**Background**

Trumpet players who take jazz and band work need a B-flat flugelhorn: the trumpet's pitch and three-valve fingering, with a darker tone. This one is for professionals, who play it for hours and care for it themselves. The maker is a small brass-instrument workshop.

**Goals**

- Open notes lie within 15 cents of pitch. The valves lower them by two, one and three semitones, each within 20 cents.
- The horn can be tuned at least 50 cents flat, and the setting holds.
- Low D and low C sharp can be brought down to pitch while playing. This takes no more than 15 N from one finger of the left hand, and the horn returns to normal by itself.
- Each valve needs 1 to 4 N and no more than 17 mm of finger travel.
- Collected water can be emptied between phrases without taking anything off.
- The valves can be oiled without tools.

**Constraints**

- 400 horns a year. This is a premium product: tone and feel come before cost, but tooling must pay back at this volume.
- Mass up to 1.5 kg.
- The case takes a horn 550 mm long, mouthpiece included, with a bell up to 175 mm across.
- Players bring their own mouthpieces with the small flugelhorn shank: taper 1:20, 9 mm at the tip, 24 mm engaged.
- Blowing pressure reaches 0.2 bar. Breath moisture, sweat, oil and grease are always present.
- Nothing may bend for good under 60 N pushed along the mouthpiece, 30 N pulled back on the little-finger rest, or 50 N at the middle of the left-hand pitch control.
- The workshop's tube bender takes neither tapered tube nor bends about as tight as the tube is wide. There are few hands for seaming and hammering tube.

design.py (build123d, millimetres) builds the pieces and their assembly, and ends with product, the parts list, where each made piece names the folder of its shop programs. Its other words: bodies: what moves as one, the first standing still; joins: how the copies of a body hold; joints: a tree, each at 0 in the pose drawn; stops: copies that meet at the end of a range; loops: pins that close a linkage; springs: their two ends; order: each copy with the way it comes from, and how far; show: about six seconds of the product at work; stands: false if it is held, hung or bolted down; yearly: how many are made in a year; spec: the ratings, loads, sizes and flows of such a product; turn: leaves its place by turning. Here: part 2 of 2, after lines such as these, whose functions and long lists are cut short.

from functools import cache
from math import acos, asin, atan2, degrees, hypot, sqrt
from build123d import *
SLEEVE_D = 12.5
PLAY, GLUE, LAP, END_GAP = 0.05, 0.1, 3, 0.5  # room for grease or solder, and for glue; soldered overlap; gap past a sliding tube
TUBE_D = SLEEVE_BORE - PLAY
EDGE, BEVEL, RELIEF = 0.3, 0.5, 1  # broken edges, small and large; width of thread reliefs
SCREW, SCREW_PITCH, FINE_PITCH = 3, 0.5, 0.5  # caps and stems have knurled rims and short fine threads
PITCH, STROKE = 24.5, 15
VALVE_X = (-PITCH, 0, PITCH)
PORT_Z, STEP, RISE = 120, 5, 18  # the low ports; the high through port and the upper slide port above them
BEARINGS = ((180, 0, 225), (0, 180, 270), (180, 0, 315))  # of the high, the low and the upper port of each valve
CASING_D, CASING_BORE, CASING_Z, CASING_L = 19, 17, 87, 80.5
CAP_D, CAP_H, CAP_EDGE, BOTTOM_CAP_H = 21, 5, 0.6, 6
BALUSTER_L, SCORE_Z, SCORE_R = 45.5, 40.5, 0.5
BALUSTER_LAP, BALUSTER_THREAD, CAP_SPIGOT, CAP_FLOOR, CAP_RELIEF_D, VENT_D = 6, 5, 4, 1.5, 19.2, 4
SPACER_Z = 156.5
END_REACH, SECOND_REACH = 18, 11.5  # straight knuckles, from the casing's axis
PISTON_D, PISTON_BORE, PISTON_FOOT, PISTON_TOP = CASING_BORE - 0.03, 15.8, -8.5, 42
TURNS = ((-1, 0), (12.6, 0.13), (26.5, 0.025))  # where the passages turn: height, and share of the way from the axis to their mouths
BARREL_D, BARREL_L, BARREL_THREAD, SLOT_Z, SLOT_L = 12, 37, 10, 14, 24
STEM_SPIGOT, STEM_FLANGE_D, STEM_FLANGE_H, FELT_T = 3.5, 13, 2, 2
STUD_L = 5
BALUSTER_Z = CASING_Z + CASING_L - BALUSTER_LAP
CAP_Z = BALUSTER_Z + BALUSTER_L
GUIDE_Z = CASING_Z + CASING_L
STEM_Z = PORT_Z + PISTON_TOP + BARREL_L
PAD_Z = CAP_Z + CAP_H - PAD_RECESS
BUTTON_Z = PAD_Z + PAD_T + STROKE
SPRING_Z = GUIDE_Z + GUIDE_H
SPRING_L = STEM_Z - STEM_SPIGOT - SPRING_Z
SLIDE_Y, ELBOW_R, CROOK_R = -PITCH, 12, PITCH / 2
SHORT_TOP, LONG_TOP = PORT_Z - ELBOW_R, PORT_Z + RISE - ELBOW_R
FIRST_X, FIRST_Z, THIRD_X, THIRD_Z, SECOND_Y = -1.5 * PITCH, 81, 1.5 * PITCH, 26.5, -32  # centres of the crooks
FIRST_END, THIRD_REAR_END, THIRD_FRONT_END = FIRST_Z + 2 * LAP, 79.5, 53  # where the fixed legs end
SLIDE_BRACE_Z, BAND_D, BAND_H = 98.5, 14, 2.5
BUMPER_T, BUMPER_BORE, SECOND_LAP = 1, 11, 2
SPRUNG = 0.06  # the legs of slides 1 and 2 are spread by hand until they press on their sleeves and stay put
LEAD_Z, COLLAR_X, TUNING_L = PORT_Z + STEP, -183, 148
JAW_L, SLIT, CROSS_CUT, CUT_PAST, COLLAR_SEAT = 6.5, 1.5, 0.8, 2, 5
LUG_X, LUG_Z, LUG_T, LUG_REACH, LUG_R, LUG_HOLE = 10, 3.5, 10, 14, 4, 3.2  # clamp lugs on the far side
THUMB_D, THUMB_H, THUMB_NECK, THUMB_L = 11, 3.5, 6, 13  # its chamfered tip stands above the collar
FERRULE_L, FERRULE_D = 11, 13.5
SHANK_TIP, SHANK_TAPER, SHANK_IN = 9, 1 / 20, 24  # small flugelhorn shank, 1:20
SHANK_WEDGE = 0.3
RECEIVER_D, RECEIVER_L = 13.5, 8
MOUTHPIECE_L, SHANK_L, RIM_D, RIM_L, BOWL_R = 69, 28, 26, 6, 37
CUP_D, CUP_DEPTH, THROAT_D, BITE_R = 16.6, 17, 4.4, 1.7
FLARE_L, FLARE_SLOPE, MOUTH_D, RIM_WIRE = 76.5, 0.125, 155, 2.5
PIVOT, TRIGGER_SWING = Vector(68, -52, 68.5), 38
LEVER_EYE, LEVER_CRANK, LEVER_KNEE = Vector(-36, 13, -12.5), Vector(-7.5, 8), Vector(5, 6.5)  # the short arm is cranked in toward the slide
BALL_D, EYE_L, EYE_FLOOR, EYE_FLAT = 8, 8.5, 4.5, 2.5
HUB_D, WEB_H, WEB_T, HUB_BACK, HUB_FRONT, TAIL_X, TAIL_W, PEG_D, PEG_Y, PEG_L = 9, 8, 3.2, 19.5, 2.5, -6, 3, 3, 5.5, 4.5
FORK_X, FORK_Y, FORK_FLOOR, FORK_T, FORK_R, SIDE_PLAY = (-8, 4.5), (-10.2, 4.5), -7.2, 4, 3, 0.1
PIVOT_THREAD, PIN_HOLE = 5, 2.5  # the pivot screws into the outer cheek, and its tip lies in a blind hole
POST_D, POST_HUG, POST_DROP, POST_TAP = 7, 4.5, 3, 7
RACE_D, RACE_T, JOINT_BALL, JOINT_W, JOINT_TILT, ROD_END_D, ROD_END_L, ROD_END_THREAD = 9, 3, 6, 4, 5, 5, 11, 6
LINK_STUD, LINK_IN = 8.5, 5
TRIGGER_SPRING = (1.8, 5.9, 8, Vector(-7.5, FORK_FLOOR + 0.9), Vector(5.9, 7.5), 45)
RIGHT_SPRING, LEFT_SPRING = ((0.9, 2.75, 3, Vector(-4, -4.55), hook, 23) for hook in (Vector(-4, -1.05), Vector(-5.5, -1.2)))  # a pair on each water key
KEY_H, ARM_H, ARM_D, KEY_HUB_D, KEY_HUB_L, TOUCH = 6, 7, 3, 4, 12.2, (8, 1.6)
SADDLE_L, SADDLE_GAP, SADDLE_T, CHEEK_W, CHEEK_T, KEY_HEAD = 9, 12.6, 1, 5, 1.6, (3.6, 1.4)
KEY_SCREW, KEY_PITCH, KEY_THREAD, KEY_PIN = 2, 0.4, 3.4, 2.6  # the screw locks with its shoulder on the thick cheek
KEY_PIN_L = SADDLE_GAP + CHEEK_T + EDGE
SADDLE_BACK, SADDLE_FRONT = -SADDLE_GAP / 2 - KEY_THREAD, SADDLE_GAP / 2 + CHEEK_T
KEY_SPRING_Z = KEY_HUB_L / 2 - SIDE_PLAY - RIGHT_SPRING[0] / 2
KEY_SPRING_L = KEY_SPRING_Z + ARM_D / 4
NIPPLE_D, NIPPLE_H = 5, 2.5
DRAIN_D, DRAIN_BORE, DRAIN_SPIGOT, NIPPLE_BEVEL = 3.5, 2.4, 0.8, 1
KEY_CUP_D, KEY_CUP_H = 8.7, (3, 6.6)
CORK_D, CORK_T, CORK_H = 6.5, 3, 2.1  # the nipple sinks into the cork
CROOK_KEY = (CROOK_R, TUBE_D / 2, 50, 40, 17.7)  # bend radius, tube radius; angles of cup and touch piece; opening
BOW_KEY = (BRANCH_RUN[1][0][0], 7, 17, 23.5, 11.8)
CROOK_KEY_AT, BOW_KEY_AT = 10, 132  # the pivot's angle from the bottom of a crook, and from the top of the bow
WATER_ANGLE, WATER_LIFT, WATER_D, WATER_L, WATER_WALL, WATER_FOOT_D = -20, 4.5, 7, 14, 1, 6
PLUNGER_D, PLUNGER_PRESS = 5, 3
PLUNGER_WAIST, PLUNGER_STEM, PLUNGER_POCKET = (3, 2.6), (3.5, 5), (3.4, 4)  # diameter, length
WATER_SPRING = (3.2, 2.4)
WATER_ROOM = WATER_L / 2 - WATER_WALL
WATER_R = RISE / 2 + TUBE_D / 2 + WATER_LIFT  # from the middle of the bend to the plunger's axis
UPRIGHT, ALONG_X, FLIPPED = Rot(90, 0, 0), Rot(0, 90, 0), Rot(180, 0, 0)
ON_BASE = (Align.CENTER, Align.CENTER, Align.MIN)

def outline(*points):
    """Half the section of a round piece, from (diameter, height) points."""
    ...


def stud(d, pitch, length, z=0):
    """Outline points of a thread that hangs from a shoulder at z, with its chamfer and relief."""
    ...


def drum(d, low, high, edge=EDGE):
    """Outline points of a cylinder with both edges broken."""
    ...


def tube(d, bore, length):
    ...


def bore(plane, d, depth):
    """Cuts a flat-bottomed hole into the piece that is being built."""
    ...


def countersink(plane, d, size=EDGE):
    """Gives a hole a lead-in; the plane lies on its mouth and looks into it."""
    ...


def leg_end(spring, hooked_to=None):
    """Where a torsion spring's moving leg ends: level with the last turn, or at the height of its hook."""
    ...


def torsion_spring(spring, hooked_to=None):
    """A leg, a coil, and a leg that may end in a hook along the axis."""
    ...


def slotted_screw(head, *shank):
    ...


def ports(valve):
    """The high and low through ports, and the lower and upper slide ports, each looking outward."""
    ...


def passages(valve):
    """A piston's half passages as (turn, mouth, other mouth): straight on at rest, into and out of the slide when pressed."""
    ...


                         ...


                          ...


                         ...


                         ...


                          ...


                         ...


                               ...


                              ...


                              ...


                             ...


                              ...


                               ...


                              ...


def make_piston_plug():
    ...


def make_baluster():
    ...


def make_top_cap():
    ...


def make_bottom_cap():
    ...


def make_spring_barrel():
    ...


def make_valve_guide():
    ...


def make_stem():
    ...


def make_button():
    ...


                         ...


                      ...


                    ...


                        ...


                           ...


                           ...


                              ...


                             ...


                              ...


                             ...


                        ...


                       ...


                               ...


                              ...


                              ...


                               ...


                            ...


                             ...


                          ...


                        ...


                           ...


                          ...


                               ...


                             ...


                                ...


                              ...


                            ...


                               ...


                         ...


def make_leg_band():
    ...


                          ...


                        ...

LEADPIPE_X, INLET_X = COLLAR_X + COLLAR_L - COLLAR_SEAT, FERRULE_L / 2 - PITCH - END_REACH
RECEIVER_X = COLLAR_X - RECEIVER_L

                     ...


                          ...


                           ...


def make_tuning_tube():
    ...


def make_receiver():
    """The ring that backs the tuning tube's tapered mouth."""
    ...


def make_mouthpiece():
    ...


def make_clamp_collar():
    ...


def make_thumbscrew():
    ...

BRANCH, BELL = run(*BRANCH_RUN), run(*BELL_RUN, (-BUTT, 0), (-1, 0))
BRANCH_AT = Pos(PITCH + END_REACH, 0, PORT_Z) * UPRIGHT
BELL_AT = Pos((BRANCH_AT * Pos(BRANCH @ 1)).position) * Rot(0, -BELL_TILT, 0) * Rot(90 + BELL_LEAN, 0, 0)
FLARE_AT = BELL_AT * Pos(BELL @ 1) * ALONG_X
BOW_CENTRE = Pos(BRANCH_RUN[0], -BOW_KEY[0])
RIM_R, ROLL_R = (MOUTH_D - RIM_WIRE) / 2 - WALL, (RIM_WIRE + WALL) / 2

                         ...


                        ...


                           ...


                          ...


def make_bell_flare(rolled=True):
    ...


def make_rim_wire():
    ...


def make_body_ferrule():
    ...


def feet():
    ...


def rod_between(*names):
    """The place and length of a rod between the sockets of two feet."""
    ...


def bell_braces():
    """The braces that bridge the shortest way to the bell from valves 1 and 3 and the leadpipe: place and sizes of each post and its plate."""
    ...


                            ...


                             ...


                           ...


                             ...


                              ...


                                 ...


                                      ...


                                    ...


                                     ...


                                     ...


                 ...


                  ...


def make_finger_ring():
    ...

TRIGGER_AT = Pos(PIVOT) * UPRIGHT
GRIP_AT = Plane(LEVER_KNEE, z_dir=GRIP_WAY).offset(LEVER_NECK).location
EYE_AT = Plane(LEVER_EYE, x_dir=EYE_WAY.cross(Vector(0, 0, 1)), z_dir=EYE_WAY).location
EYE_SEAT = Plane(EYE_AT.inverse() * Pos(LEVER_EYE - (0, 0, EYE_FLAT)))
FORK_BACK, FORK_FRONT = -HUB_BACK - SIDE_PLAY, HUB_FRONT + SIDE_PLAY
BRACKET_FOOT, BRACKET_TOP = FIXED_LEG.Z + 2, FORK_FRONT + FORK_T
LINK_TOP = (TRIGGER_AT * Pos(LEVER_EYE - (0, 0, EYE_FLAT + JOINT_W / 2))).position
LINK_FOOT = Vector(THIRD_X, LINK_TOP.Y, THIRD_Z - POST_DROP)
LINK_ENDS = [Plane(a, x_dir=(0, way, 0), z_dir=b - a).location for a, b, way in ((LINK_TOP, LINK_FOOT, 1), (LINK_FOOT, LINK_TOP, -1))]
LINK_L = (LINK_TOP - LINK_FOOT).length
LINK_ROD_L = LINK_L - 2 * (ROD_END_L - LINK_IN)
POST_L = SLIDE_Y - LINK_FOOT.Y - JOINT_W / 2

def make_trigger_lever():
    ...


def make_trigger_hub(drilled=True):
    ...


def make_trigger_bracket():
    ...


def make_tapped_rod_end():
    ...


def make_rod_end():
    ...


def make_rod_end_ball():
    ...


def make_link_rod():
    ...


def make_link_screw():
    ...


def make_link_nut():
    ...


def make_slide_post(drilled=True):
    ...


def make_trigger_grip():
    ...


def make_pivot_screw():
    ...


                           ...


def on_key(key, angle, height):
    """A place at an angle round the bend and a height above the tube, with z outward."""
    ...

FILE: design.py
def key_seat(key):
    """The bent tube under a saddle."""
    return Pos(0, -key[0] - key[1] - KEY_H) * Solid.make_torus(key[0], key[1])

def key_lever(key, drilled):
    bend_r, tube_r, cup, touch, opening = key
    with BuildPart() as part:
        with BuildSketch(Plane(on_key(key, cup, ARM_H) * ALONG_X)):
            Circle(ARM_D / 2)
        revolve(axis=Axis((0, -bend_r - tube_r - KEY_H, 0), (0, 0, 1)), revolution_arc=cup + touch)
        Cylinder(KEY_HUB_D / 2, KEY_HUB_L)
        pad = outline((0, -ARM_D / 2), *drum(TOUCH[0], -ARM_D / 2, TOUCH[1] - ARM_D / 2), (ARM_D + 1, ARM_D / 2 + 0.1), (0, ARM_D / 2 + 0.1))
        add(on_key(key, -touch, ARM_H) * Solid.revolve(pad.face(), 360, Axis.Z))
        top = ARM_H + ARM_D / 2 + 0.1
        bowl = outline((0, KEY_CUP_H[0]), *[(KEY_CUP_D, h) for h in KEY_CUP_H], (ARM_D + 1, top), (0, top))
        add(on_key(key, cup, 0) * Solid.revolve(bowl.face(), 360, Axis.Z))
        bore(Plane(on_key(key, cup, 0)), CORK_D + GLUE, CORK_H + CORK_T)
        if drilled:
            Hole((KEY_PIN + PLAY) / 2)
            countersink(-Plane.XY.offset(KEY_HUB_L / 2), KEY_PIN + PLAY)
    return part.part


def saddle(key, drilled):
    with BuildPart() as part:
        with BuildSketch(Plane.XY.offset(SADDLE_BACK)):
            Circle(CHEEK_W / 2)
            Rectangle(CHEEK_W, KEY_H, align=(Align.CENTER, Align.MAX))
        extrude(amount=SADDLE_FRONT - SADDLE_BACK)
        Box(SADDLE_L, 3 * KEY_H, SADDLE_GAP, mode=Mode.SUBTRACT)
        with BuildSketch(Plane.XZ.offset(KEY_H)), Locations((0, (SADDLE_FRONT + SADDLE_BACK) / 2)):
            RectangleRounded(SADDLE_L, SADDLE_FRONT - SADDLE_BACK, 1)
        extrude(amount=SADDLE_T, both=True)
        add(key_seat(key), mode=Mode.SUBTRACT)
        if drilled:
            bore(Plane.XY, KEY_PIN + PLAY, SADDLE_GAP)
            countersink(-Plane.XY.offset(SADDLE_FRONT), KEY_PIN + PLAY)
            bore(-Plane.XY, KEY_SCREW, SADDLE_GAP)
    return part.part


def make_crook_key(drilled=True): return key_lever(CROOK_KEY, drilled)
def make_bow_key(drilled=True): return key_lever(BOW_KEY, drilled)
def make_crook_saddle(drilled=True): return saddle(CROOK_KEY, drilled)
def make_bow_saddle(drilled=True): return saddle(BOW_KEY, drilled)
def make_key_spring_right(): return torsion_spring(RIGHT_SPRING, KEY_SPRING_L)
def make_key_spring_left(): return torsion_spring(LEFT_SPRING, KEY_SPRING_L).mirror(Plane.XY)
def make_key_screw(): return slotted_screw(KEY_HEAD, *stud(KEY_SCREW, KEY_PITCH, KEY_THREAD, -KEY_PIN_L), (KEY_PIN, -KEY_PIN_L), (KEY_PIN, 0))
def make_key_cork(): return tube(CORK_D, 0, CORK_T)


def make_drain_nipple():
    with BuildPart() as part:
        revolve(outline((DRAIN_BORE, -DRAIN_SPIGOT), (DRAIN_D - PLAY, -DRAIN_SPIGOT), (DRAIN_D - PLAY, 0), (NIPPLE_D, 0),
                        *drum(NIPPLE_D, 0, NIPPLE_H, NIPPLE_BEVEL)[2:], (DRAIN_BORE, NIPPLE_H)), Axis.Z)
    return part.part


# Water valve, about its plunger: x away from the tube, z toward the button

def make_water_valve_body():
    inlet = WATER_LIFT + DRAIN_SPIGOT
    with BuildPart() as part:
        Cylinder(WATER_D / 2, WATER_L)
        with Locations(Rot(0, -90, 0)):
            Cylinder(WATER_FOOT_D / 2, WATER_LIFT + 1, align=ON_BASE)
        with Locations((-WATER_R, 0, 0)):
            Torus(RISE / 2, TUBE_D / 2, mode=Mode.SUBTRACT)
        add(Solid.make_cylinder((DRAIN_D - PLAY) / 2, inlet, Plane((0, 0, 0), z_dir=(-1, 0, 0))))
        bore(Plane.XY.offset(-WATER_ROOM), PLUNGER_D, 2 * WATER_ROOM)
        bore(Plane.XY, PLUNGER_STEM[0] + PLAY, WATER_L)
        bore(Plane((-inlet, 0, 0), z_dir=(1, 0, 0)), DRAIN_BORE, inlet + WATER_D)
    return part.part


def make_water_valve_plunger():
    """Its land shuts the drain at rest; pressed, its waist lets the water past."""
    d, low = PLUNGER_D - PLAY, PLUNGER_PRESS - WATER_ROOM
    (waist, width), (stem, length), (pocket, depth) = PLUNGER_WAIST, PLUNGER_STEM, PLUNGER_POCKET
    start, end = PLUNGER_PRESS - width / 2, PLUNGER_PRESS + width / 2
    with BuildPart() as part:
        revolve(outline((0, low + depth), (pocket, low + depth), (pocket, low), (d, low), (d, start), (waist, start), (waist, end), (d, end),
                        (d, WATER_ROOM), (stem, WATER_ROOM), (stem, WATER_ROOM + length), (0, WATER_ROOM + length)), Axis.Z)
    return part.part


def make_water_valve_spring(): return tube(*WATER_SPRING, PLUNGER_PRESS + PLUNGER_POCKET[1])


# Places
PISTONS = [Pos(x, 0, PORT_Z) for x in VALVE_X]
VALVE_PORTS = [[place * port.location for port in ports(n)] for n, place in enumerate(PISTONS)]
THROUGH_LINERS, LOWER_LINERS = ([place * Rot(0, 0, a) for place, a in zip(PISTONS, (0, turned, 0))] for turned in (180, -90))
UPPER_LINERS = [(place, place * Pos(0, 0, 2 * TURNS[2][0]) * Rot(0, 0, high + upper) * FLIPPED) for place, (high, low, upper) in zip(PISTONS, BEARINGS)]
LOWER_ELBOWS, UPPER_ELBOWS = ([VALVE_PORTS[n][port] * Rot(0, -90, 0) for n in (0, 2)] for port in (2, 3))
SECOND_LEGS = list(zip(VALVE_PORTS[1][2:], (-1, 1)))
CROOKS = [Pos(FIRST_X, SLIDE_Y, FIRST_Z) * UPRIGHT, Pos(THIRD_X, SLIDE_Y, THIRD_Z) * UPRIGHT]
KEYS = [(centre * Pos(0, key[0] + key[1] + KEY_H), key) for centre, key in (
    *[(crook * Rot(180, 0, CROOK_KEY_AT), CROOK_KEY) for crook in CROOKS], (BRANCH_AT * BOW_CENTRE * Rot(0, 0, -BOW_KEY_AT), BOW_KEY))]
NIPPLE_LIFT = (0, 0, 0.1)  # the bow widens between saddle and nipple
SECOND_CROOK_AT = Pos(0, SECOND_Y, PORT_Z + RISE / 2) * Rot(0, 90, 0)
WATER_AT = SECOND_CROOK_AT * Rot(0, 0, WATER_ANGLE) * Pos(WATER_R, 0, 0)
TRIGGER_SPRING_AT = TRIGGER_AT * Pos(0, 0, TRIGGER_SPRING[0] / 2 - HUB_BACK)
THUMB_AT = Vector(COLLAR_X + LUG_Z, LUG_X, LEAD_Z - LUG_T / 2)


def leg(n, z, aside=0):
    """A place on the slide leg that stands n valve spacings from the middle."""
    return Pos(n * PITCH + aside, SLIDE_Y, z)


def lead(x):
    return Pos(x, 0, LEAD_Z) * Location(Plane.YZ)

if __name__ == "__main__":
    assembly = Compound(children=[
        Pos(-PITCH, 0, CASING_Z) * make_first_casing(),  # First casing-1
        Pos(0, 0, CASING_Z) * make_second_casing(),  # Second casing-1
        Pos(PITCH, 0, CASING_Z) * make_third_casing(),  # Third casing-1
        PISTONS[0] * make_first_piston(),  # First piston-1
        PISTONS[1] * make_second_piston(),  # Second piston-1
        PISTONS[2] * make_third_piston(),  # Third piston-1
        *[place * make_high_through_liner() for place in THROUGH_LINERS],  # High through liner
        *[place * make_low_through_liner() for place in THROUGH_LINERS],  # Low through liner
        *[place * make_front_lower_liner() for place in LOWER_LINERS],  # Front lower liner
        *[place * make_rear_lower_liner() for place in LOWER_LINERS],  # Rear lower liner
        *[place * make_first_upper_liner() for place in UPPER_LINERS[0]],  # First upper liner
        *[place * make_second_upper_liner() for place in UPPER_LINERS[1]],  # Second upper liner
        *[place * make_third_upper_liner() for place in UPPER_LINERS[2]],  # Third upper liner
        *[place * Pos(0, 0, PISTON_FOOT) * make_piston_plug() for place in PISTONS],  # Piston plug
        *[Pos(x, 0, BALUSTER_Z) * make_baluster() for x in VALVE_X],  # Baluster
        *[Pos(x, 0, CAP_Z) * make_top_cap() for x in VALVE_X],  # Top cap
        *[Pos(x, 0, PAD_Z) * make_cap_pad() for x in VALVE_X],  # Cap pad
        *[Pos(x, 0, CASING_Z + CAP_SPIGOT - BOTTOM_CAP_H) * make_bottom_cap() for x in VALVE_X],  # Bottom cap
        *[Pos(x, 0, PORT_Z + PISTON_TOP) * make_spring_barrel() for x in VALVE_X],  # Spring barrel
        *[Pos(x, 0, GUIDE_Z) * make_valve_guide() for x in VALVE_X],  # Valve guide
        *[Pos(x, 0, SPRING_Z) * make_valve_spring() for x in VALVE_X],  # Valve spring
        *[Pos(x, 0, STEM_Z) * make_stem() for x in VALVE_X],  # Stem
        *[Pos(x, 0, STEM_Z + STEM_FLANGE_H) * make_stem_felt() for x in VALVE_X],  # Stem felt
        *[Pos(x, 0, BUTTON_Z) * make_button() for x in VALVE_X],  # Button
        *[Pos(x + CASING_D / 2, 0, SPACER_Z) * Location(Plane.YZ) * make_casing_spacer() for x in VALVE_X[:2]],  # Casing spacer
        *[port * make_middle_knuckle() for port in VALVE_PORTS[1][1::-1]],  # Middle knuckle
        *[port * make_end_knuckle() for port in (VALVE_PORTS[0][0], VALVE_PORTS[2][1])],  # End knuckle
        *[port * make_second_knuckle() for port in VALVE_PORTS[1][2:]],  # Second knuckle
        *[place * make_lower_elbow_right() for place in LOWER_ELBOWS],  # Lower elbow right
        *[place * make_lower_elbow_left() for place in LOWER_ELBOWS],  # Lower elbow left
        *[place * make_upper_elbow_right() for place in UPPER_ELBOWS],  # Upper elbow right

        *[place * make_upper_elbow_left() for place in UPPER_ELBOWS],  # Upper elbow left

        leg(-2, FIRST_END) * make_first_long_sleeve(),  # First long sleeve-1
        leg(-1, FIRST_END) * make_first_short_sleeve(),  # First short sleeve-1
        leg(-2, FIRST_Z + LAP, -SPRUNG) * make_first_long_tube(),  # First long tube-1
        leg(-1, FIRST_Z + LAP, SPRUNG) * make_first_short_tube(),  # First short tube-1
        *[leg(n, FIRST_Z, way * SPRUNG / 2) * make_first_ferrule() for n, way in ((-2, -1), (-1, 1))],  # First ferrule
        *[port * Pos(0, 0, SECOND_REACH - SECOND_LAP) * make_second_sleeve() for port in VALVE_PORTS[1][2:]],  # Second sleeve
        *[port * Pos(0, way * SPRUNG, -SECOND_Y - SECOND_LAP) * FLIPPED * make_second_tube() for port, way in SECOND_LEGS],  # Second tube
        *[port * Pos(0, way * SPRUNG / 2, -SECOND_Y - 2 * SECOND_LAP) * make_second_ferrule() for port, way in SECOND_LEGS],  # Second ferrule
        SECOND_CROOK_AT * make_second_crook_right(),  # Second crook right-1
        SECOND_CROOK_AT * make_second_crook_left(),  # Second crook left-1
        WATER_AT * make_water_valve_body(),  # Water valve body-1
        WATER_AT * make_water_valve_plunger(),  # Water valve plunger-1
        WATER_AT * Pos(0, 0, -WATER_ROOM) * make_water_valve_spring(),  # Water valve spring-1
        leg(2, THIRD_FRONT_END) * make_third_front_sleeve(),  # Third front sleeve-1
        leg(2, THIRD_Z + LAP) * make_third_front_tube(),  # Third front tube-1
        leg(2, THIRD_Z) * make_third_front_ferrule(),  # Third front ferrule-1
        leg(2, THIRD_FRONT_END - BUMPER_T) * make_slide_bumper(),  # Slide bumper-1
        leg(1, THIRD_Z) * make_third_rear_sleeve(),  # Third rear sleeve-1
        leg(1, SHORT_TOP - LAP) * FLIPPED * make_third_rear_tube(),  # Third rear tube-1
        leg(1, THIRD_REAR_END) * make_third_rear_ferrule(),  # Third rear ferrule-1
        *[leg(n, z) * make_leg_band() for n, z in ((-2, FIRST_END), (-1, FIRST_END), (1, THIRD_REAR_END), (2, THIRD_FRONT_END))],  # Leg band
        *[leg(n, SLIDE_BRACE_Z) * Location(Plane.YZ.offset(SLEEVE_D / 2)) * make_slide_brace() for n in (-2, 1)],  # Slide brace
        *[place * make_crook_right() for place in CROOKS],  # Crook right
        *[place * make_crook_left() for place in CROOKS],  # Crook left

        lead(LEADPIPE_X) * make_leadpipe(),  # Leadpipe-1
        lead(INLET_X - FERRULE_L) * make_inlet_ferrule(),  # Inlet ferrule-1
        lead(COLLAR_X) * make_clamp_collar(),  # Clamp collar-1
        Pos(THUMB_AT) * FLIPPED * make_thumbscrew(),  # Thumbscrew-1
        lead(RECEIVER_X) * make_receiver(),  # Receiver-1
        lead(RECEIVER_X) * make_tuning_tube(),  # Tuning tube-1
        lead(RECEIVER_X + SHANK_IN + SHANK_WEDGE) * FLIPPED * make_mouthpiece(),  # Mouthpiece-1

        BRANCH_AT * ALONG_X * Pos(0, 0, -FERRULE_L / 2) * make_outlet_ferrule(),  # Outlet ferrule-1
        BRANCH_AT * make_branch_right(),  # Branch right-1
        BRANCH_AT * make_branch_left(),  # Branch left-1
        BELL_AT * ALONG_X * make_body_ferrule(),  # Body ferrule-1
        BELL_AT * make_bell_bow_right(),  # Bell bow right-1
        BELL_AT * make_bell_bow_left(),  # Bell bow left-1
        FLARE_AT * make_bell_flare(),  # Bell flare-1
        FLARE_AT * Pos(0, 0, FLARE_L - ROLL_R) * make_rim_wire(),  # Rim wire-1
        bell_braces()[0][0] * make_rear_bell_brace(),  # Rear bell brace-1
        bell_braces()[1][0] * make_front_bell_brace(),  # Front bell brace-1
        bell_braces()[2][0] * make_leadpipe_brace(),  # Leadpipe brace-1
        bell_braces()[0][2] * make_rear_brace_plate(),  # Rear brace plate-1
        bell_braces()[1][2] * make_front_brace_plate(),  # Front brace plate-1
        bell_braces()[2][2] * make_leadpipe_brace_plate(),  # Leadpipe brace plate-1
        feet()["branch"][0] * make_branch_flange(),  # Branch flange-1
        feet()["bell"][0] * make_bell_flange(),  # Bell flange-1
        rod_between("branch", "bell")[0] * make_stay(),  # Stay-1
        feet()["lower"][0] * make_lower_flange(),  # Lower flange-1
        feet()["upper"][0] * make_upper_flange(),  # Upper flange-1
        rod_between("lower", "upper")[0] * make_strut(),  # Strut-1
        feet()["ring"][0] * make_finger_ring(),  # Finger ring-1

        TRIGGER_AT * make_trigger_bracket(),  # Trigger bracket-1
        TRIGGER_AT * make_trigger_hub(),  # Trigger hub-1
        TRIGGER_AT * make_trigger_lever(),  # Trigger lever-1
        TRIGGER_AT * GRIP_AT * make_trigger_grip(),  # Trigger grip-1
        TRIGGER_AT * EYE_AT * make_tapped_rod_end(),  # Tapped rod end-1
        TRIGGER_SPRING_AT * make_trigger_spring(),  # Trigger spring-1
        TRIGGER_AT * Pos(0, 0, BRACKET_TOP) * make_pivot_screw(),  # Pivot screw-1
        LINK_ENDS[1] * Pos(0, 0, ROD_END_L - LINK_IN) * make_link_rod(),  # Link rod-1
        *[place * Pos(0, 0, ROD_END_L) * make_link_nut() for place in LINK_ENDS],  # Link nut
        *[place * make_rod_end() for place in LINK_ENDS],  # Rod end
        *[place * ALONG_X * make_rod_end_ball() for place in LINK_ENDS],  # Rod end ball
        *[place * ALONG_X * Pos(0, 0, JOINT_W / 2) * make_link_screw() for place in LINK_ENDS],  # Link screw
        Pos(THIRD_X, SLIDE_Y, LINK_FOOT.Z) * UPRIGHT * make_slide_post(),  # Slide post-1

        *[place * make_crook_saddle() for place, key in KEYS[:2]],  # Crook saddle
        *[place * make_crook_key() for place, key in KEYS[:2]],  # Crook key
        KEYS[2][0] * make_bow_saddle(),  # Bow saddle-1
        KEYS[2][0] * make_bow_key(),  # Bow key-1
        *[place * Pos(0, 0, -KEY_SPRING_Z) * make_key_spring_right() for place, key in KEYS],  # Key spring right
        *[place * Pos(0, 0, KEY_SPRING_Z) * make_key_spring_left() for place, key in KEYS],  # Key spring left
        *[place * Pos(0, 0, SADDLE_FRONT + EDGE) * make_key_screw() for place, key in KEYS],  # Key screw
        *[place * on_key(key, key[2], CORK_H) * make_key_cork() for place, key in KEYS],  # Key cork
        *[place * on_key(key, key[2], lift) * make_drain_nipple() for (place, key), lift in zip(KEYS, NIPPLE_LIFT)],  # Drain nipple
    ])


def made(material, finish, names, **more):
    return {name: {"folder": name.lower().replace(" ", "_"), "material": material, "finish": finish, **more} for name in names.split(", ")}


def each(names, *numbers):
    """Copy names; a name without a number takes each of the given ones, or 1."""
    return [copy for name in names.split(", ") for copy in ([name] if "-" in name or "@" in name else [f"{name}-{n}" for n in numbers or [1]])]


def solder(names, to, n=1):
    return [[a, b, "solder"] for a in each(names, n) for b in each(to, n)]


def put(names, way=None, travel=20, n=1):
    return {"put": each(names, n), **({"from": way, "travel": travel} if way is not None else {})}


def unit(name, steps, way, travel=20):
    return {"group": name, "steps": steps}, put("@" + name, way, travel)


def z_of(place):
    return Plane(place).z_dir


def halves(name, place, n=1):
    return [put(name + " left", n=n), put(name + " right", z_of(place), n=n)]


def thread(male, d, pitch, start, end):
    return {"male": male, "d": d, "pitch": pitch, "from": start if isinstance(start, tuple) else (0, 0, start), "to": end if isinstance(end, tuple) else (0, 0, end)}


def joint(name, kind, at, axis, span, on="frame", **more):
    span = {"slide": span, "turn": [-180, 180]} if kind == "turn-slide" else span
    return {"name": name, "type": kind, "on": on, "moves": name, "at": at, "axis": axis, "range": span, **more}


UP, DOWN, FRONT, BACK, NEAR, FAR = (0, 0, 1), (0, 0, -1), (1, 0, 0), (-1, 0, 0), (0, -1, 0), (0, 1, 0)
ROSE, NUMBERS = "#e9b48c metal", {1: "First", 2: "Second", 3: "Third"}
KEY_PARTS = {1: ("Crook key-1", "Crook saddle-1", "Crook right-1, Crook left-1", "first slide"),
             2: ("Crook key-2", "Crook saddle-2", "Crook right-2, Crook left-2", "third slide"),
             3: ("Bow key-1", "Bow saddle-1", "Branch right-1, Branch left-1", "frame")}
KEY_MOUNT = "Crook saddle, Drain nipple, Key screw, Key spring right, Key spring left"
EYE_OUT = (TRIGGER_AT * Rot(0, 0, TRIGGER_SWING) * Pos(LEVER_EYE)).position
THROW = LINK_FOOT.Z - EYE_OUT.Z + sqrt(LINK_L ** 2 - (EYE_OUT.X - THIRD_X) ** 2)
SHARED_LINERS = "High through liner, Low through liner, Front lower liner, Rear lower liner"
LINERS = {n: each(SHARED_LINERS, n) + each(word + " upper liner", 1, 2) for n, word in NUMBERS.items()}
BALL_JOINT = {"bought": "ball rod end M3, ball 6 x 4", "finish": "nickel silver", "material": "nickel silver"}
STAINLESS = {"finish": "stainless steel", "material": "stainless steel 304"}
WATER_VALVE = {"bought": "push-button water valve, body 7 x 14", "finish": "brass", "material": "brass C360"}

pieces = {
    **made("brass C260", ROSE, "Bell flare, Bell bow right, Bell bow left, Branch right, Branch left"),
    **made("brass C260", "brass", "First casing, Second casing, Third casing, End knuckle, Middle knuckle, Second knuckle, "
           "Lower elbow right, Lower elbow left, Upper elbow right, Upper elbow left, Crook right, Crook left, Second crook right, Second crook left, "
           "Second sleeve, Second ferrule, Leadpipe, Tuning tube, Rim wire, Rear brace plate, Front brace plate, Leadpipe brace plate"),
    **made("brass C260", "brass", SHARED_LINERS + ", First upper liner, Second upper liner, Third upper liner"),
    **made("stainless steel 304", "stainless steel", "First piston, Second piston, Third piston"),
    **made("brass C360", "brass", "Baluster, Top cap, Bottom cap, Stem, Button, Casing spacer, Slide brace, Leg band, Receiver, Thumbscrew, "
           "Rear bell brace, Front bell brace, Leadpipe brace, Clamp collar, Trigger bracket, Drain nipple, Key screw, Spring barrel, Piston plug"),
    **made("brass C360", "silver", "Mouthpiece"),
    **made("nickel silver", "nickel silver", "First long sleeve, First short sleeve, First long tube, "
           "First short tube, Second tube, First ferrule, Third front sleeve, Third front tube, Third front ferrule, Third rear sleeve, "
           "Third rear tube, Third rear ferrule, Inlet ferrule, Outlet ferrule, Body ferrule, Stay, Strut, Link rod, "
           "Tapped rod end, Pivot screw"),
    **made("brass CC754S", "brass", "Finger ring, Slide post, Crook key, Bow key, Crook saddle, Bow saddle"),
    # The lever is hard-drawn wire, which keeps its strength through brazing, and the hub is the casting grade
    **made("stainless steel 304", "stainless steel", "Trigger lever, Trigger hub"),
    **made("brass CC754S", "nickel", "Branch flange, Bell flange, Lower flange, Upper flange"),
    **made("stainless spring steel 301", "stainless steel", "Valve spring, Trigger spring"),
    **made("stainless spring steel 301", "stainless steel", "Key spring right, Key spring left", flexible=True),
    **made("acetal (POM)", "white plastic", "Valve guide"), **made("felt", "white felt", "Stem felt"), **made("cork", "cork", "Key cork"),
    **made("rubber NBR", "black rubber", "Cap pad, Slide bumper"), **made("teak", "teak", "Trigger grip"),
    "Rod end": {**BALL_JOINT, "grams": 1.7, "threads": [thread(False, SCREW, SCREW_PITCH, ROD_END_L - ROD_END_THREAD, ROD_END_L)]},
    "Rod end ball": {**BALL_JOINT, "grams": 0.6},
    "Water valve body": {**WATER_VALVE, "grams": 2.8}, "Water valve plunger": {**WATER_VALVE, "grams": 1.3},
    "Water valve spring": {**WATER_VALVE, "finish": "stainless steel", "material": "stainless spring steel 301", "grams": 0.1},
    "Link screw": {"bought": "ISO7380 M3x10", **STAINLESS}, "Link nut": {"bought": "ISO4035 M3", **STAINLESS}}
pieces["Bell flare"]["set"] = True

for names, *threads in (
        ("First casing, Second casing, Third casing", thread(True, CASING_D, FINE_PITCH, 0, CAP_SPIGOT)),
        ("Bottom cap", thread(False, CASING_D, FINE_PITCH, CAP_FLOOR, BOTTOM_CAP_H)),
        ("Baluster", thread(False, CASING_D, FINE_PITCH, BALUSTER_L - BALUSTER_THREAD, BALUSTER_L)),
        ("Top cap", thread(True, CASING_D, FINE_PITCH, -CAP_SPIGOT, 0)),
        ("Spring barrel", thread(False, BARREL_THREAD, FINE_PITCH, BARREL_L - STUD_L, BARREL_L)),
        ("Stem", thread(True, BARREL_THREAD, FINE_PITCH, -STEM_SPIGOT, 0), thread(False, SCREW, SCREW_PITCH, BUTTON_Z - STEM_Z - STUD_L - 1, BUTTON_Z - STEM_Z)),
        ("Button", thread(True, SCREW, SCREW_PITCH, -STUD_L, 0)),
        ("Thumbscrew", thread(True, SCREW, SCREW_PITCH, -THUMB_L, 0)),
        ("Clamp collar", thread(False, SCREW, SCREW_PITCH, (LUG_X, SLIT / 2, LUG_Z), (LUG_X, LUG_T / 2, LUG_Z))),
        ("Pivot screw", thread(True, PIVOT_THREAD, FINE_PITCH, -FORK_T, 0)),
        ("Trigger bracket", thread(False, PIVOT_THREAD, FINE_PITCH, FORK_FRONT, BRACKET_TOP)),
        ("Link rod", thread(True, SCREW, SCREW_PITCH, 0, LINK_STUD), thread(True, SCREW, SCREW_PITCH, LINK_ROD_L - LINK_STUD, LINK_ROD_L)),
        ("Tapped rod end", thread(False, SCREW, SCREW_PITCH, *[tuple(EYE_SEAT.offset(z).origin) for z in (0, EYE_FLAT + BALL_D / 2)])),
        ("Slide post", thread(False, SCREW, SCREW_PITCH, POST_L - POST_TAP, POST_L)),
        ("Key screw", thread(True, KEY_SCREW, KEY_PITCH, -KEY_PIN_L - KEY_THREAD, -KEY_PIN_L)),
        ("Crook saddle, Bow saddle", thread(False, KEY_SCREW, KEY_PITCH, SADDLE_BACK, -SADDLE_GAP / 2))):
    for name in names.split(", "):
        pieces[name]["threads"] = threads

# A jig holds the block and its elbows while they are brazed. All the rest, the rim wire too, is soft-soldered after that
joins = [
    *[join for name, count in (("Lower elbow", 2), ("Upper elbow", 2), ("Crook", 2), ("Branch", 1), ("Bell bow", 1))
      for n in range(1, count + 1) for join in solder(name + " right", name + " left", n)],
    *solder("Middle knuckle-1, Casing spacer-1", "First casing, Second casing"), *solder("Middle knuckle-2, Casing spacer-2", "Second casing, Third casing"),
    *[join for n, host in ((1, "First casing-1"), (2, "Third casing-1")) for join in (
        *solder("End knuckle, Lower elbow right, Lower elbow left, Upper elbow right, Upper elbow left", host, n),
        *solder("Second knuckle", "Second casing-1, Second sleeve", n), *solder("Second ferrule", "Second tube, Second crook right-1, Second crook left-1", n))],
    *solder("Second crook right", "Second crook left"), *solder("Water valve body", "Second crook right, Second crook left"),
    *[join for n, word in NUMBERS.items() for join in (
        *solder("Baluster", word + " casing-1", n), *solder(", ".join(LINERS[n]) + ", Piston plug, Spring barrel", word + " piston-1", n),
        *[[a, b, "solder"] for a, b in zip(LINERS[n][::2], LINERS[n][1::2])], [*each("Cap pad, Top cap", n), "glue"])],
    *solder("First long sleeve", "Upper elbow right, Upper elbow left, Leg band, Slide brace"),
    *solder("First short sleeve", "Lower elbow right, Lower elbow left, Leg band-2, Slide brace"),
    *solder("First ferrule-1", "First long tube, Crook right, Crook left"), *solder("First ferrule-2", "First short tube, Crook right, Crook left"),
    *solder("Third rear ferrule-1", "Lower elbow right, Lower elbow left, Leg band-3, Slide brace, Third rear tube-1", 2),
    *solder("Third front sleeve-1", "Upper elbow right, Upper elbow left, Leg band-4, Slide brace, Trigger bracket-1", 2),
    *solder("Third rear sleeve, Third front ferrule, Slide post", "Crook right-2, Crook left-2"), *solder("Third front tube", "Third front ferrule"),
    *solder("Leadpipe", "End knuckle, Inlet ferrule, Clamp collar, Leadpipe brace"), *solder("Receiver", "Tuning tube"),
    *solder("Outlet ferrule", "End knuckle-2, Branch right, Branch left, Upper flange"),
    *solder("Body ferrule", "Branch right, Branch left, Bell bow right, Bell bow left, Lower flange"),
    *solder("Bell flare", "Bell bow right, Bell bow left, Rim wire"),
    *solder("Bell bow left", "Rear brace plate, Front brace plate, Leadpipe brace plate, Bell flange, Finger ring"),
    *solder("Rear bell brace", "Baluster-1, Rear brace plate"), *solder("Front bell brace", "Baluster-3, Front brace plate"),
    *solder("Leadpipe brace", "Leadpipe brace plate"), *solder("Branch flange", "Branch right"),
    *solder("Stay", "Branch flange, Bell flange"), *solder("Strut", "Lower flange, Upper flange"),
    *solder("Trigger lever", "Trigger hub, Tapped rod end"), ["Trigger grip-1", "Trigger lever-1", "glue"],
    *[join for n, (lever, saddle_copy, pipe, body) in KEY_PARTS.items() for join in (
        *solder(saddle_copy + ", Drain nipple", pipe, n), [f"Key cork-{n}", lever, "glue"])]]


def drain_steps(n):
    place, key = KEYS[n - 1]
    return put(KEY_PARTS[n][1], Plane(place).y_dir), put("Drain nipple", z_of(place * on_key(key, key[2], 0)), n=n)


def key_steps(n):
    place, key = KEYS[n - 1]
    return (*unit(f"key {n}", [put(KEY_PARTS[n][0]), put("Key cork", -z_of(place * on_key(key, key[2], 0)), 5, n),
                               put("Key spring right", -z_of(place), 8, n), put("Key spring left", z_of(place), 8, n)], Plane(place).y_dir),
            put("Key screw", z_of(place), 16, n))


def valve_steps(n):
    liners = [put(copy, (mouth - turn).normalized()) for copy, (turn, mouth, other) in zip(LINERS[n], passages(n - 1))]
    return (*unit(f"piston {n}", [put(NUMBERS[n] + " piston"), *liners, put("Piston plug", DOWN, 10, n), put("Spring barrel", UP, n=n),
                                  put("Valve guide", FRONT, n=n), *[put(name, UP, 35, n) for name in ("Valve spring", "Stem", "Stem felt")]], UP, 105),
            *[put(name, UP, 30, n) for name in ("Top cap", "Cap pad", "Button")], put("Bottom cap", DOWN, 10, n))


def rod_steps(name, *ends):
    axis = z_of(rod_between(*ends)[0])
    return put(ends[0].title() + " flange", axis), put(name, axis, 5), put(ends[1].title() + " flange", axis, 5)


order = [
    put("Second casing"), put("Middle knuckle, Casing spacer", BACK), put("First casing", BACK), put("End knuckle", BACK),
    put("Middle knuckle, Casing spacer", FRONT, n=2), put("Third casing", FRONT), put("End knuckle-2", FRONT),
    put("Second knuckle-1, Second knuckle-2", NEAR),
    *[step for name, places in (("Lower elbow", LOWER_ELBOWS), ("Upper elbow", UPPER_ELBOWS)) for n, place in enumerate(places, 1)
      for step in unit(f"{name} {n}", halves(name, place, n), Plane(place).x_dir, 6)],
    put("Baluster-1, Baluster-2, Baluster-3", UP),
    put("Second sleeve-1, Second sleeve-2", NEAR), put("First long sleeve, First short sleeve, Third rear ferrule, Third front sleeve", DOWN),
    put("Third rear tube", DOWN, 30), put("Slide brace-1, Slide brace-2", DOWN, 80),
    put("Leg band-1, Leg band-2, Leg band-3, Leg band-4", DOWN, 60), put("Trigger bracket", NEAR),

    put("Leadpipe", BACK), put("Inlet ferrule", BACK, 145), put("Clamp collar", BACK),
    put("Rear bell brace, Front bell brace, Leadpipe brace", NEAR),
    *unit("bell", [*halves("Bell bow", BELL_AT), *unit("flare", [put("Rim wire"), put("Bell flare", z_of(FLARE_AT), 85)], z_of(FLARE_AT)),
                   put("Rear brace plate, Front brace plate, Leadpipe brace plate", FAR),
                   put("Body ferrule", z_of(FLARE_AT)), put("Finger ring", UP), *rod_steps("Stay", "bell", "branch")], NEAR, 4),
    *unit("strut", rod_steps("Strut", "lower", "upper"), z_of(FLARE_AT), 30), put("Outlet ferrule", FRONT),
    *unit("branch", halves("Branch", BRANCH_AT), FRONT, 75), *drain_steps(3),
    *unit("first slide", [*halves("Crook", CROOKS[0]), put("First ferrule-1, First ferrule-2", UP), put("First long tube, First short tube", UP),
                          *drain_steps(1), *key_steps(1)], DOWN, 38),
    *unit("second slide", [*halves("Second crook", SECOND_CROOK_AT), put("Second ferrule-1, Second ferrule-2", FAR),
                           put("Second tube-1, Second tube-2", FAR),
                           # Shown whole; the plunger and spring go in after soldering
                           put("Water valve body, Water valve plunger, Water valve spring", Plane(WATER_AT).x_dir)], NEAR),
    # The third slide is soldered up while its legs stand in the fixed ones, which sets them parallel
    # It is then drawn out, lapped and given its bumper
    put("Third front tube, Third rear sleeve", DOWN, 80), put("Slide bumper", DOWN, 30), put("Third front ferrule", DOWN, 30),
    *unit("third crook", [*halves("Crook", CROOKS[1], 2), put("Slide post", UP), *drain_steps(2)], DOWN, 30),
    *key_steps(2), *key_steps(3), *[step for n in NUMBERS for step in valve_steps(n)],
    *unit("trigger", [put("Trigger lever"), put("Trigger hub", DOWN), put("Tapped rod end", -z_of(TRIGGER_AT * EYE_AT)),
                      put("Trigger grip", z_of(TRIGGER_AT * GRIP_AT), 40), put("Trigger spring", FAR),
                      *unit("link", [put("Link rod"), *[put(names, -z_of(place), n=n) for n, place in enumerate(LINK_ENDS, 1)
                                                        for names in ("Link nut", "Rod end, Rod end ball")]], FAR),
                      put("Link screw-1", FAR)], UP, 15),
    put("Pivot screw, Link screw-2", NEAR, 30),
    *unit("tuning pipe", [put("Tuning tube"), put("Receiver", BACK)], BACK, 145), put("Thumbscrew", DOWN), put("Mouthpiece", BACK, 30)]


def spring_tips(copy, place, spring, hooked_to, fixed, moving):
    return {"copy": copy, "from": [fixed, (place * Pos(spring[3])).position], "to": [moving, (place * Pos(leg_end(spring, hooked_to))).position]}


THROAT, BELL_TAIL = (RECEIVER_X + SHANK_IN - MOUTHPIECE_L + CUP_DEPTH, 0, LEAD_Z), (BELL_AT * Pos(BELL @ 0.16)).position
product = {
    "name": "Flugelhorn", "yearly": 400, "stands": False, "pieces": pieces, "joins": joins, "order": order,
    "bodies": {
        "frame": ["Second casing-1"],
        **{f"valve {n}": each(word + " piston-1, Piston plug, Spring barrel, Stem, Stem felt, Button", n) + LINERS[n] for n, word in NUMBERS.items()},
        "tuning pipe": each("Receiver, Tuning tube"), "mouthpiece": each("Mouthpiece"), "clamp": each("Thumbscrew"),
        "first slide": each("Crook right, Crook left, First ferrule-1, First ferrule-2, First long tube, First short tube, " + KEY_MOUNT),
        "second slide": each("Second ferrule, Second tube", 1, 2) + each("Second crook right, Second crook left, Water valve body"),
        "water valve": each("Water valve plunger"),
        "third slide": each("Crook right, Crook left, Link screw, Rod end ball, " + KEY_MOUNT, 2)
        + each("Third front tube, Third front ferrule, Third rear sleeve, Slide bumper, Slide post"),
        "trigger": each("Trigger lever, Trigger hub, Trigger grip, Tapped rod end, Rod end ball, Link screw"),
        "link": each("Link rod-1, Link nut, Rod end", 1, 2),
        **{f"water key {n}": [parts[0], f"Key cork-{n}"] for n, parts in KEY_PARTS.items()}},
    "joints": [
        *[joint(f"valve {n}", "slide", (x, 0, PORT_Z), DOWN, [0, STROKE]) for n, x in enumerate(VALVE_X, 1)],
        joint("clamp", "screw", THUMB_AT, DOWN, [0, 360 * THUMB_L / SCREW_PITCH], pitch=SCREW_PITCH, comes_out=True),
        joint("tuning pipe", "turn-slide", (COLLAR_X, 0, LEAD_Z), BACK, [0, TUNING_L - RECEIVER_L], after={"clamp": 180},
              comes_out=True, holds_by=each("Clamp collar, Tuning tube")),
        joint("mouthpiece", "turn-slide", (RECEIVER_X, 0, LEAD_Z), BACK, [0, SHANK_L], on="tuning pipe",
              comes_out=True, holds_by=each("Tuning tube, Mouthpiece")),
        joint("first slide", "slide", (FIRST_X, SLIDE_Y, FIRST_END), DOWN, [0, LONG_TOP - LAP - FIRST_END],
              comes_out=True, holds_by=each("First long sleeve, First long tube")),
        joint("second slide", "slide", (0, SECOND_Y, PORT_Z), NEAR, [0, -SECOND_Y - SECOND_REACH - 2 * SECOND_LAP],
              comes_out=True, holds_by=each("Second sleeve, Second tube")),
        joint("water valve", "slide", WATER_AT.position, BACK, [0, PLUNGER_PRESS], on="second slide"),
        joint("trigger", "hinge", PIVOT, NEAR, [0, TRIGGER_SWING]),
        joint("link", "ball", LINK_TOP, NEAR, {"tilt": [-JOINT_TILT, JOINT_TILT], "lean": [-JOINT_TILT, JOINT_TILT], "turn": [-TRIGGER_SWING, 0]}, on="trigger"),
        joint("third slide", "slide", LINK_FOOT, DOWN, [0, THROW]),  # with its link screw undone it pulls right out
        *[joint(f"water key {n}", "hinge", place.position, z_of(place), [0, key[4]], on=KEY_PARTS[n][3]) for n, (place, key) in enumerate(KEYS, 1)]],
    "loops": [{"between": ["link", "third slide"], "at": LINK_FOOT, "axis": NEAR, "type": "ball"}],
    "stops": [{"joint": name, "at": at, "between": between} for name, at, between in (
        *[(f"valve {n}", at, each(pair, n)) for n in NUMBERS for at, pair in ((0, "Stem felt, Top cap"), (STROKE, "Button, Cap pad"))],
        *[(f"water key {n}", 0, each("Key cork, Drain nipple", n)) for n in KEY_PARTS],
        *[(f"water key {n}", KEYS[n - 1][1][4], [parts[0], each(parts[2])[0]]) for n, parts in KEY_PARTS.items()],
        ("tuning pipe.slide", 0, each("Receiver, Clamp collar")), ("first slide", 0, each("First ferrule, First long sleeve")),
        *[("water valve", at, each("Water valve plunger, Water valve body")) for at in (0, PLUNGER_PRESS)],
        ("second slide", 0, each("Second ferrule, Second sleeve")), ("third slide", 0, each("Slide bumper, Third front sleeve")),
        ("clamp", 0, each("Thumbscrew, Clamp collar")), ("trigger", TRIGGER_SWING, each("Trigger hub, Trigger bracket")))],
    "springs": [
        *[{"copy": f"Valve spring-{n}", "from": ["frame", (x, 0, SPRING_Z)], "to": [f"valve {n}", (x, 0, SPRING_Z + SPRING_L)]} for n, x in enumerate(VALVE_X, 1)],
        *[spring_tips(f"Key spring {hand}-{n}", place * Pos(0, 0, -way * KEY_SPRING_Z), spring, way * KEY_SPRING_L, KEY_PARTS[n][3], f"water key {n}")
          for n, (place, key) in enumerate(KEYS, 1) for hand, way, spring in (("right", 1, RIGHT_SPRING), ("left", -1, LEFT_SPRING))],
        {"copy": "Water valve spring-1", "from": ["second slide", (WATER_AT * Pos(0, 0, -WATER_ROOM)).position],
         "to": ["water valve", (WATER_AT * Pos(0, 0, PLUNGER_PRESS + PLUNGER_POCKET[1] - WATER_ROOM)).position]},
        spring_tips("Trigger spring-1", TRIGGER_SPRING_AT, TRIGGER_SPRING, None, "frame", "trigger")],
    "show": [{"move": move, "seconds": 0.6} for move in (
        {"clamp": 180}, {"tuning pipe.slide": 10}, {"clamp": 0}, {"valve 2": STROKE}, {"valve 1": STROKE, "valve 2": 0},
        {"valve 3": STROKE, "trigger": TRIGGER_SWING}, {"valve 2": STROKE}, {"valve 1": 0, "valve 2": 0, "valve 3": 0, "trigger": 0},
        {"water valve": PLUNGER_PRESS, **{f"water key {n}": key[4] for n, (place, key) in enumerate(KEYS, 1)}},
        {"water valve": 0, **{f"water key {n}": 0 for n in KEY_PARTS}})],
    "spec": {
        "size": [487, MOUTH_D, None], "grams": 1330,
        "work": [*[{"drive": f"valve {n}", "by": "finger", "out": f"valve {n}", "travel": STROKE} for n in NUMBERS],
                 {"drive": "trigger", "by": "finger", "out": "third slide", "travel": 24, "newtons": 3}],
        "loads": [{"joint": "trigger", "newtons": 50}, {"on": "Finger ring-1", "newtons": 30, "way": BACK},
                  {"on": "Mouthpiece-1", "newtons": 60, "way": FRONT}],
        "flows": [{"of": "air", "bar": 0.2, "in": THROAT, "out": BELL_TAIL, "open": {f"valve {n}": at for n in NUMBERS}, "bore": 4}
                  for at in (0, STROKE)]}}
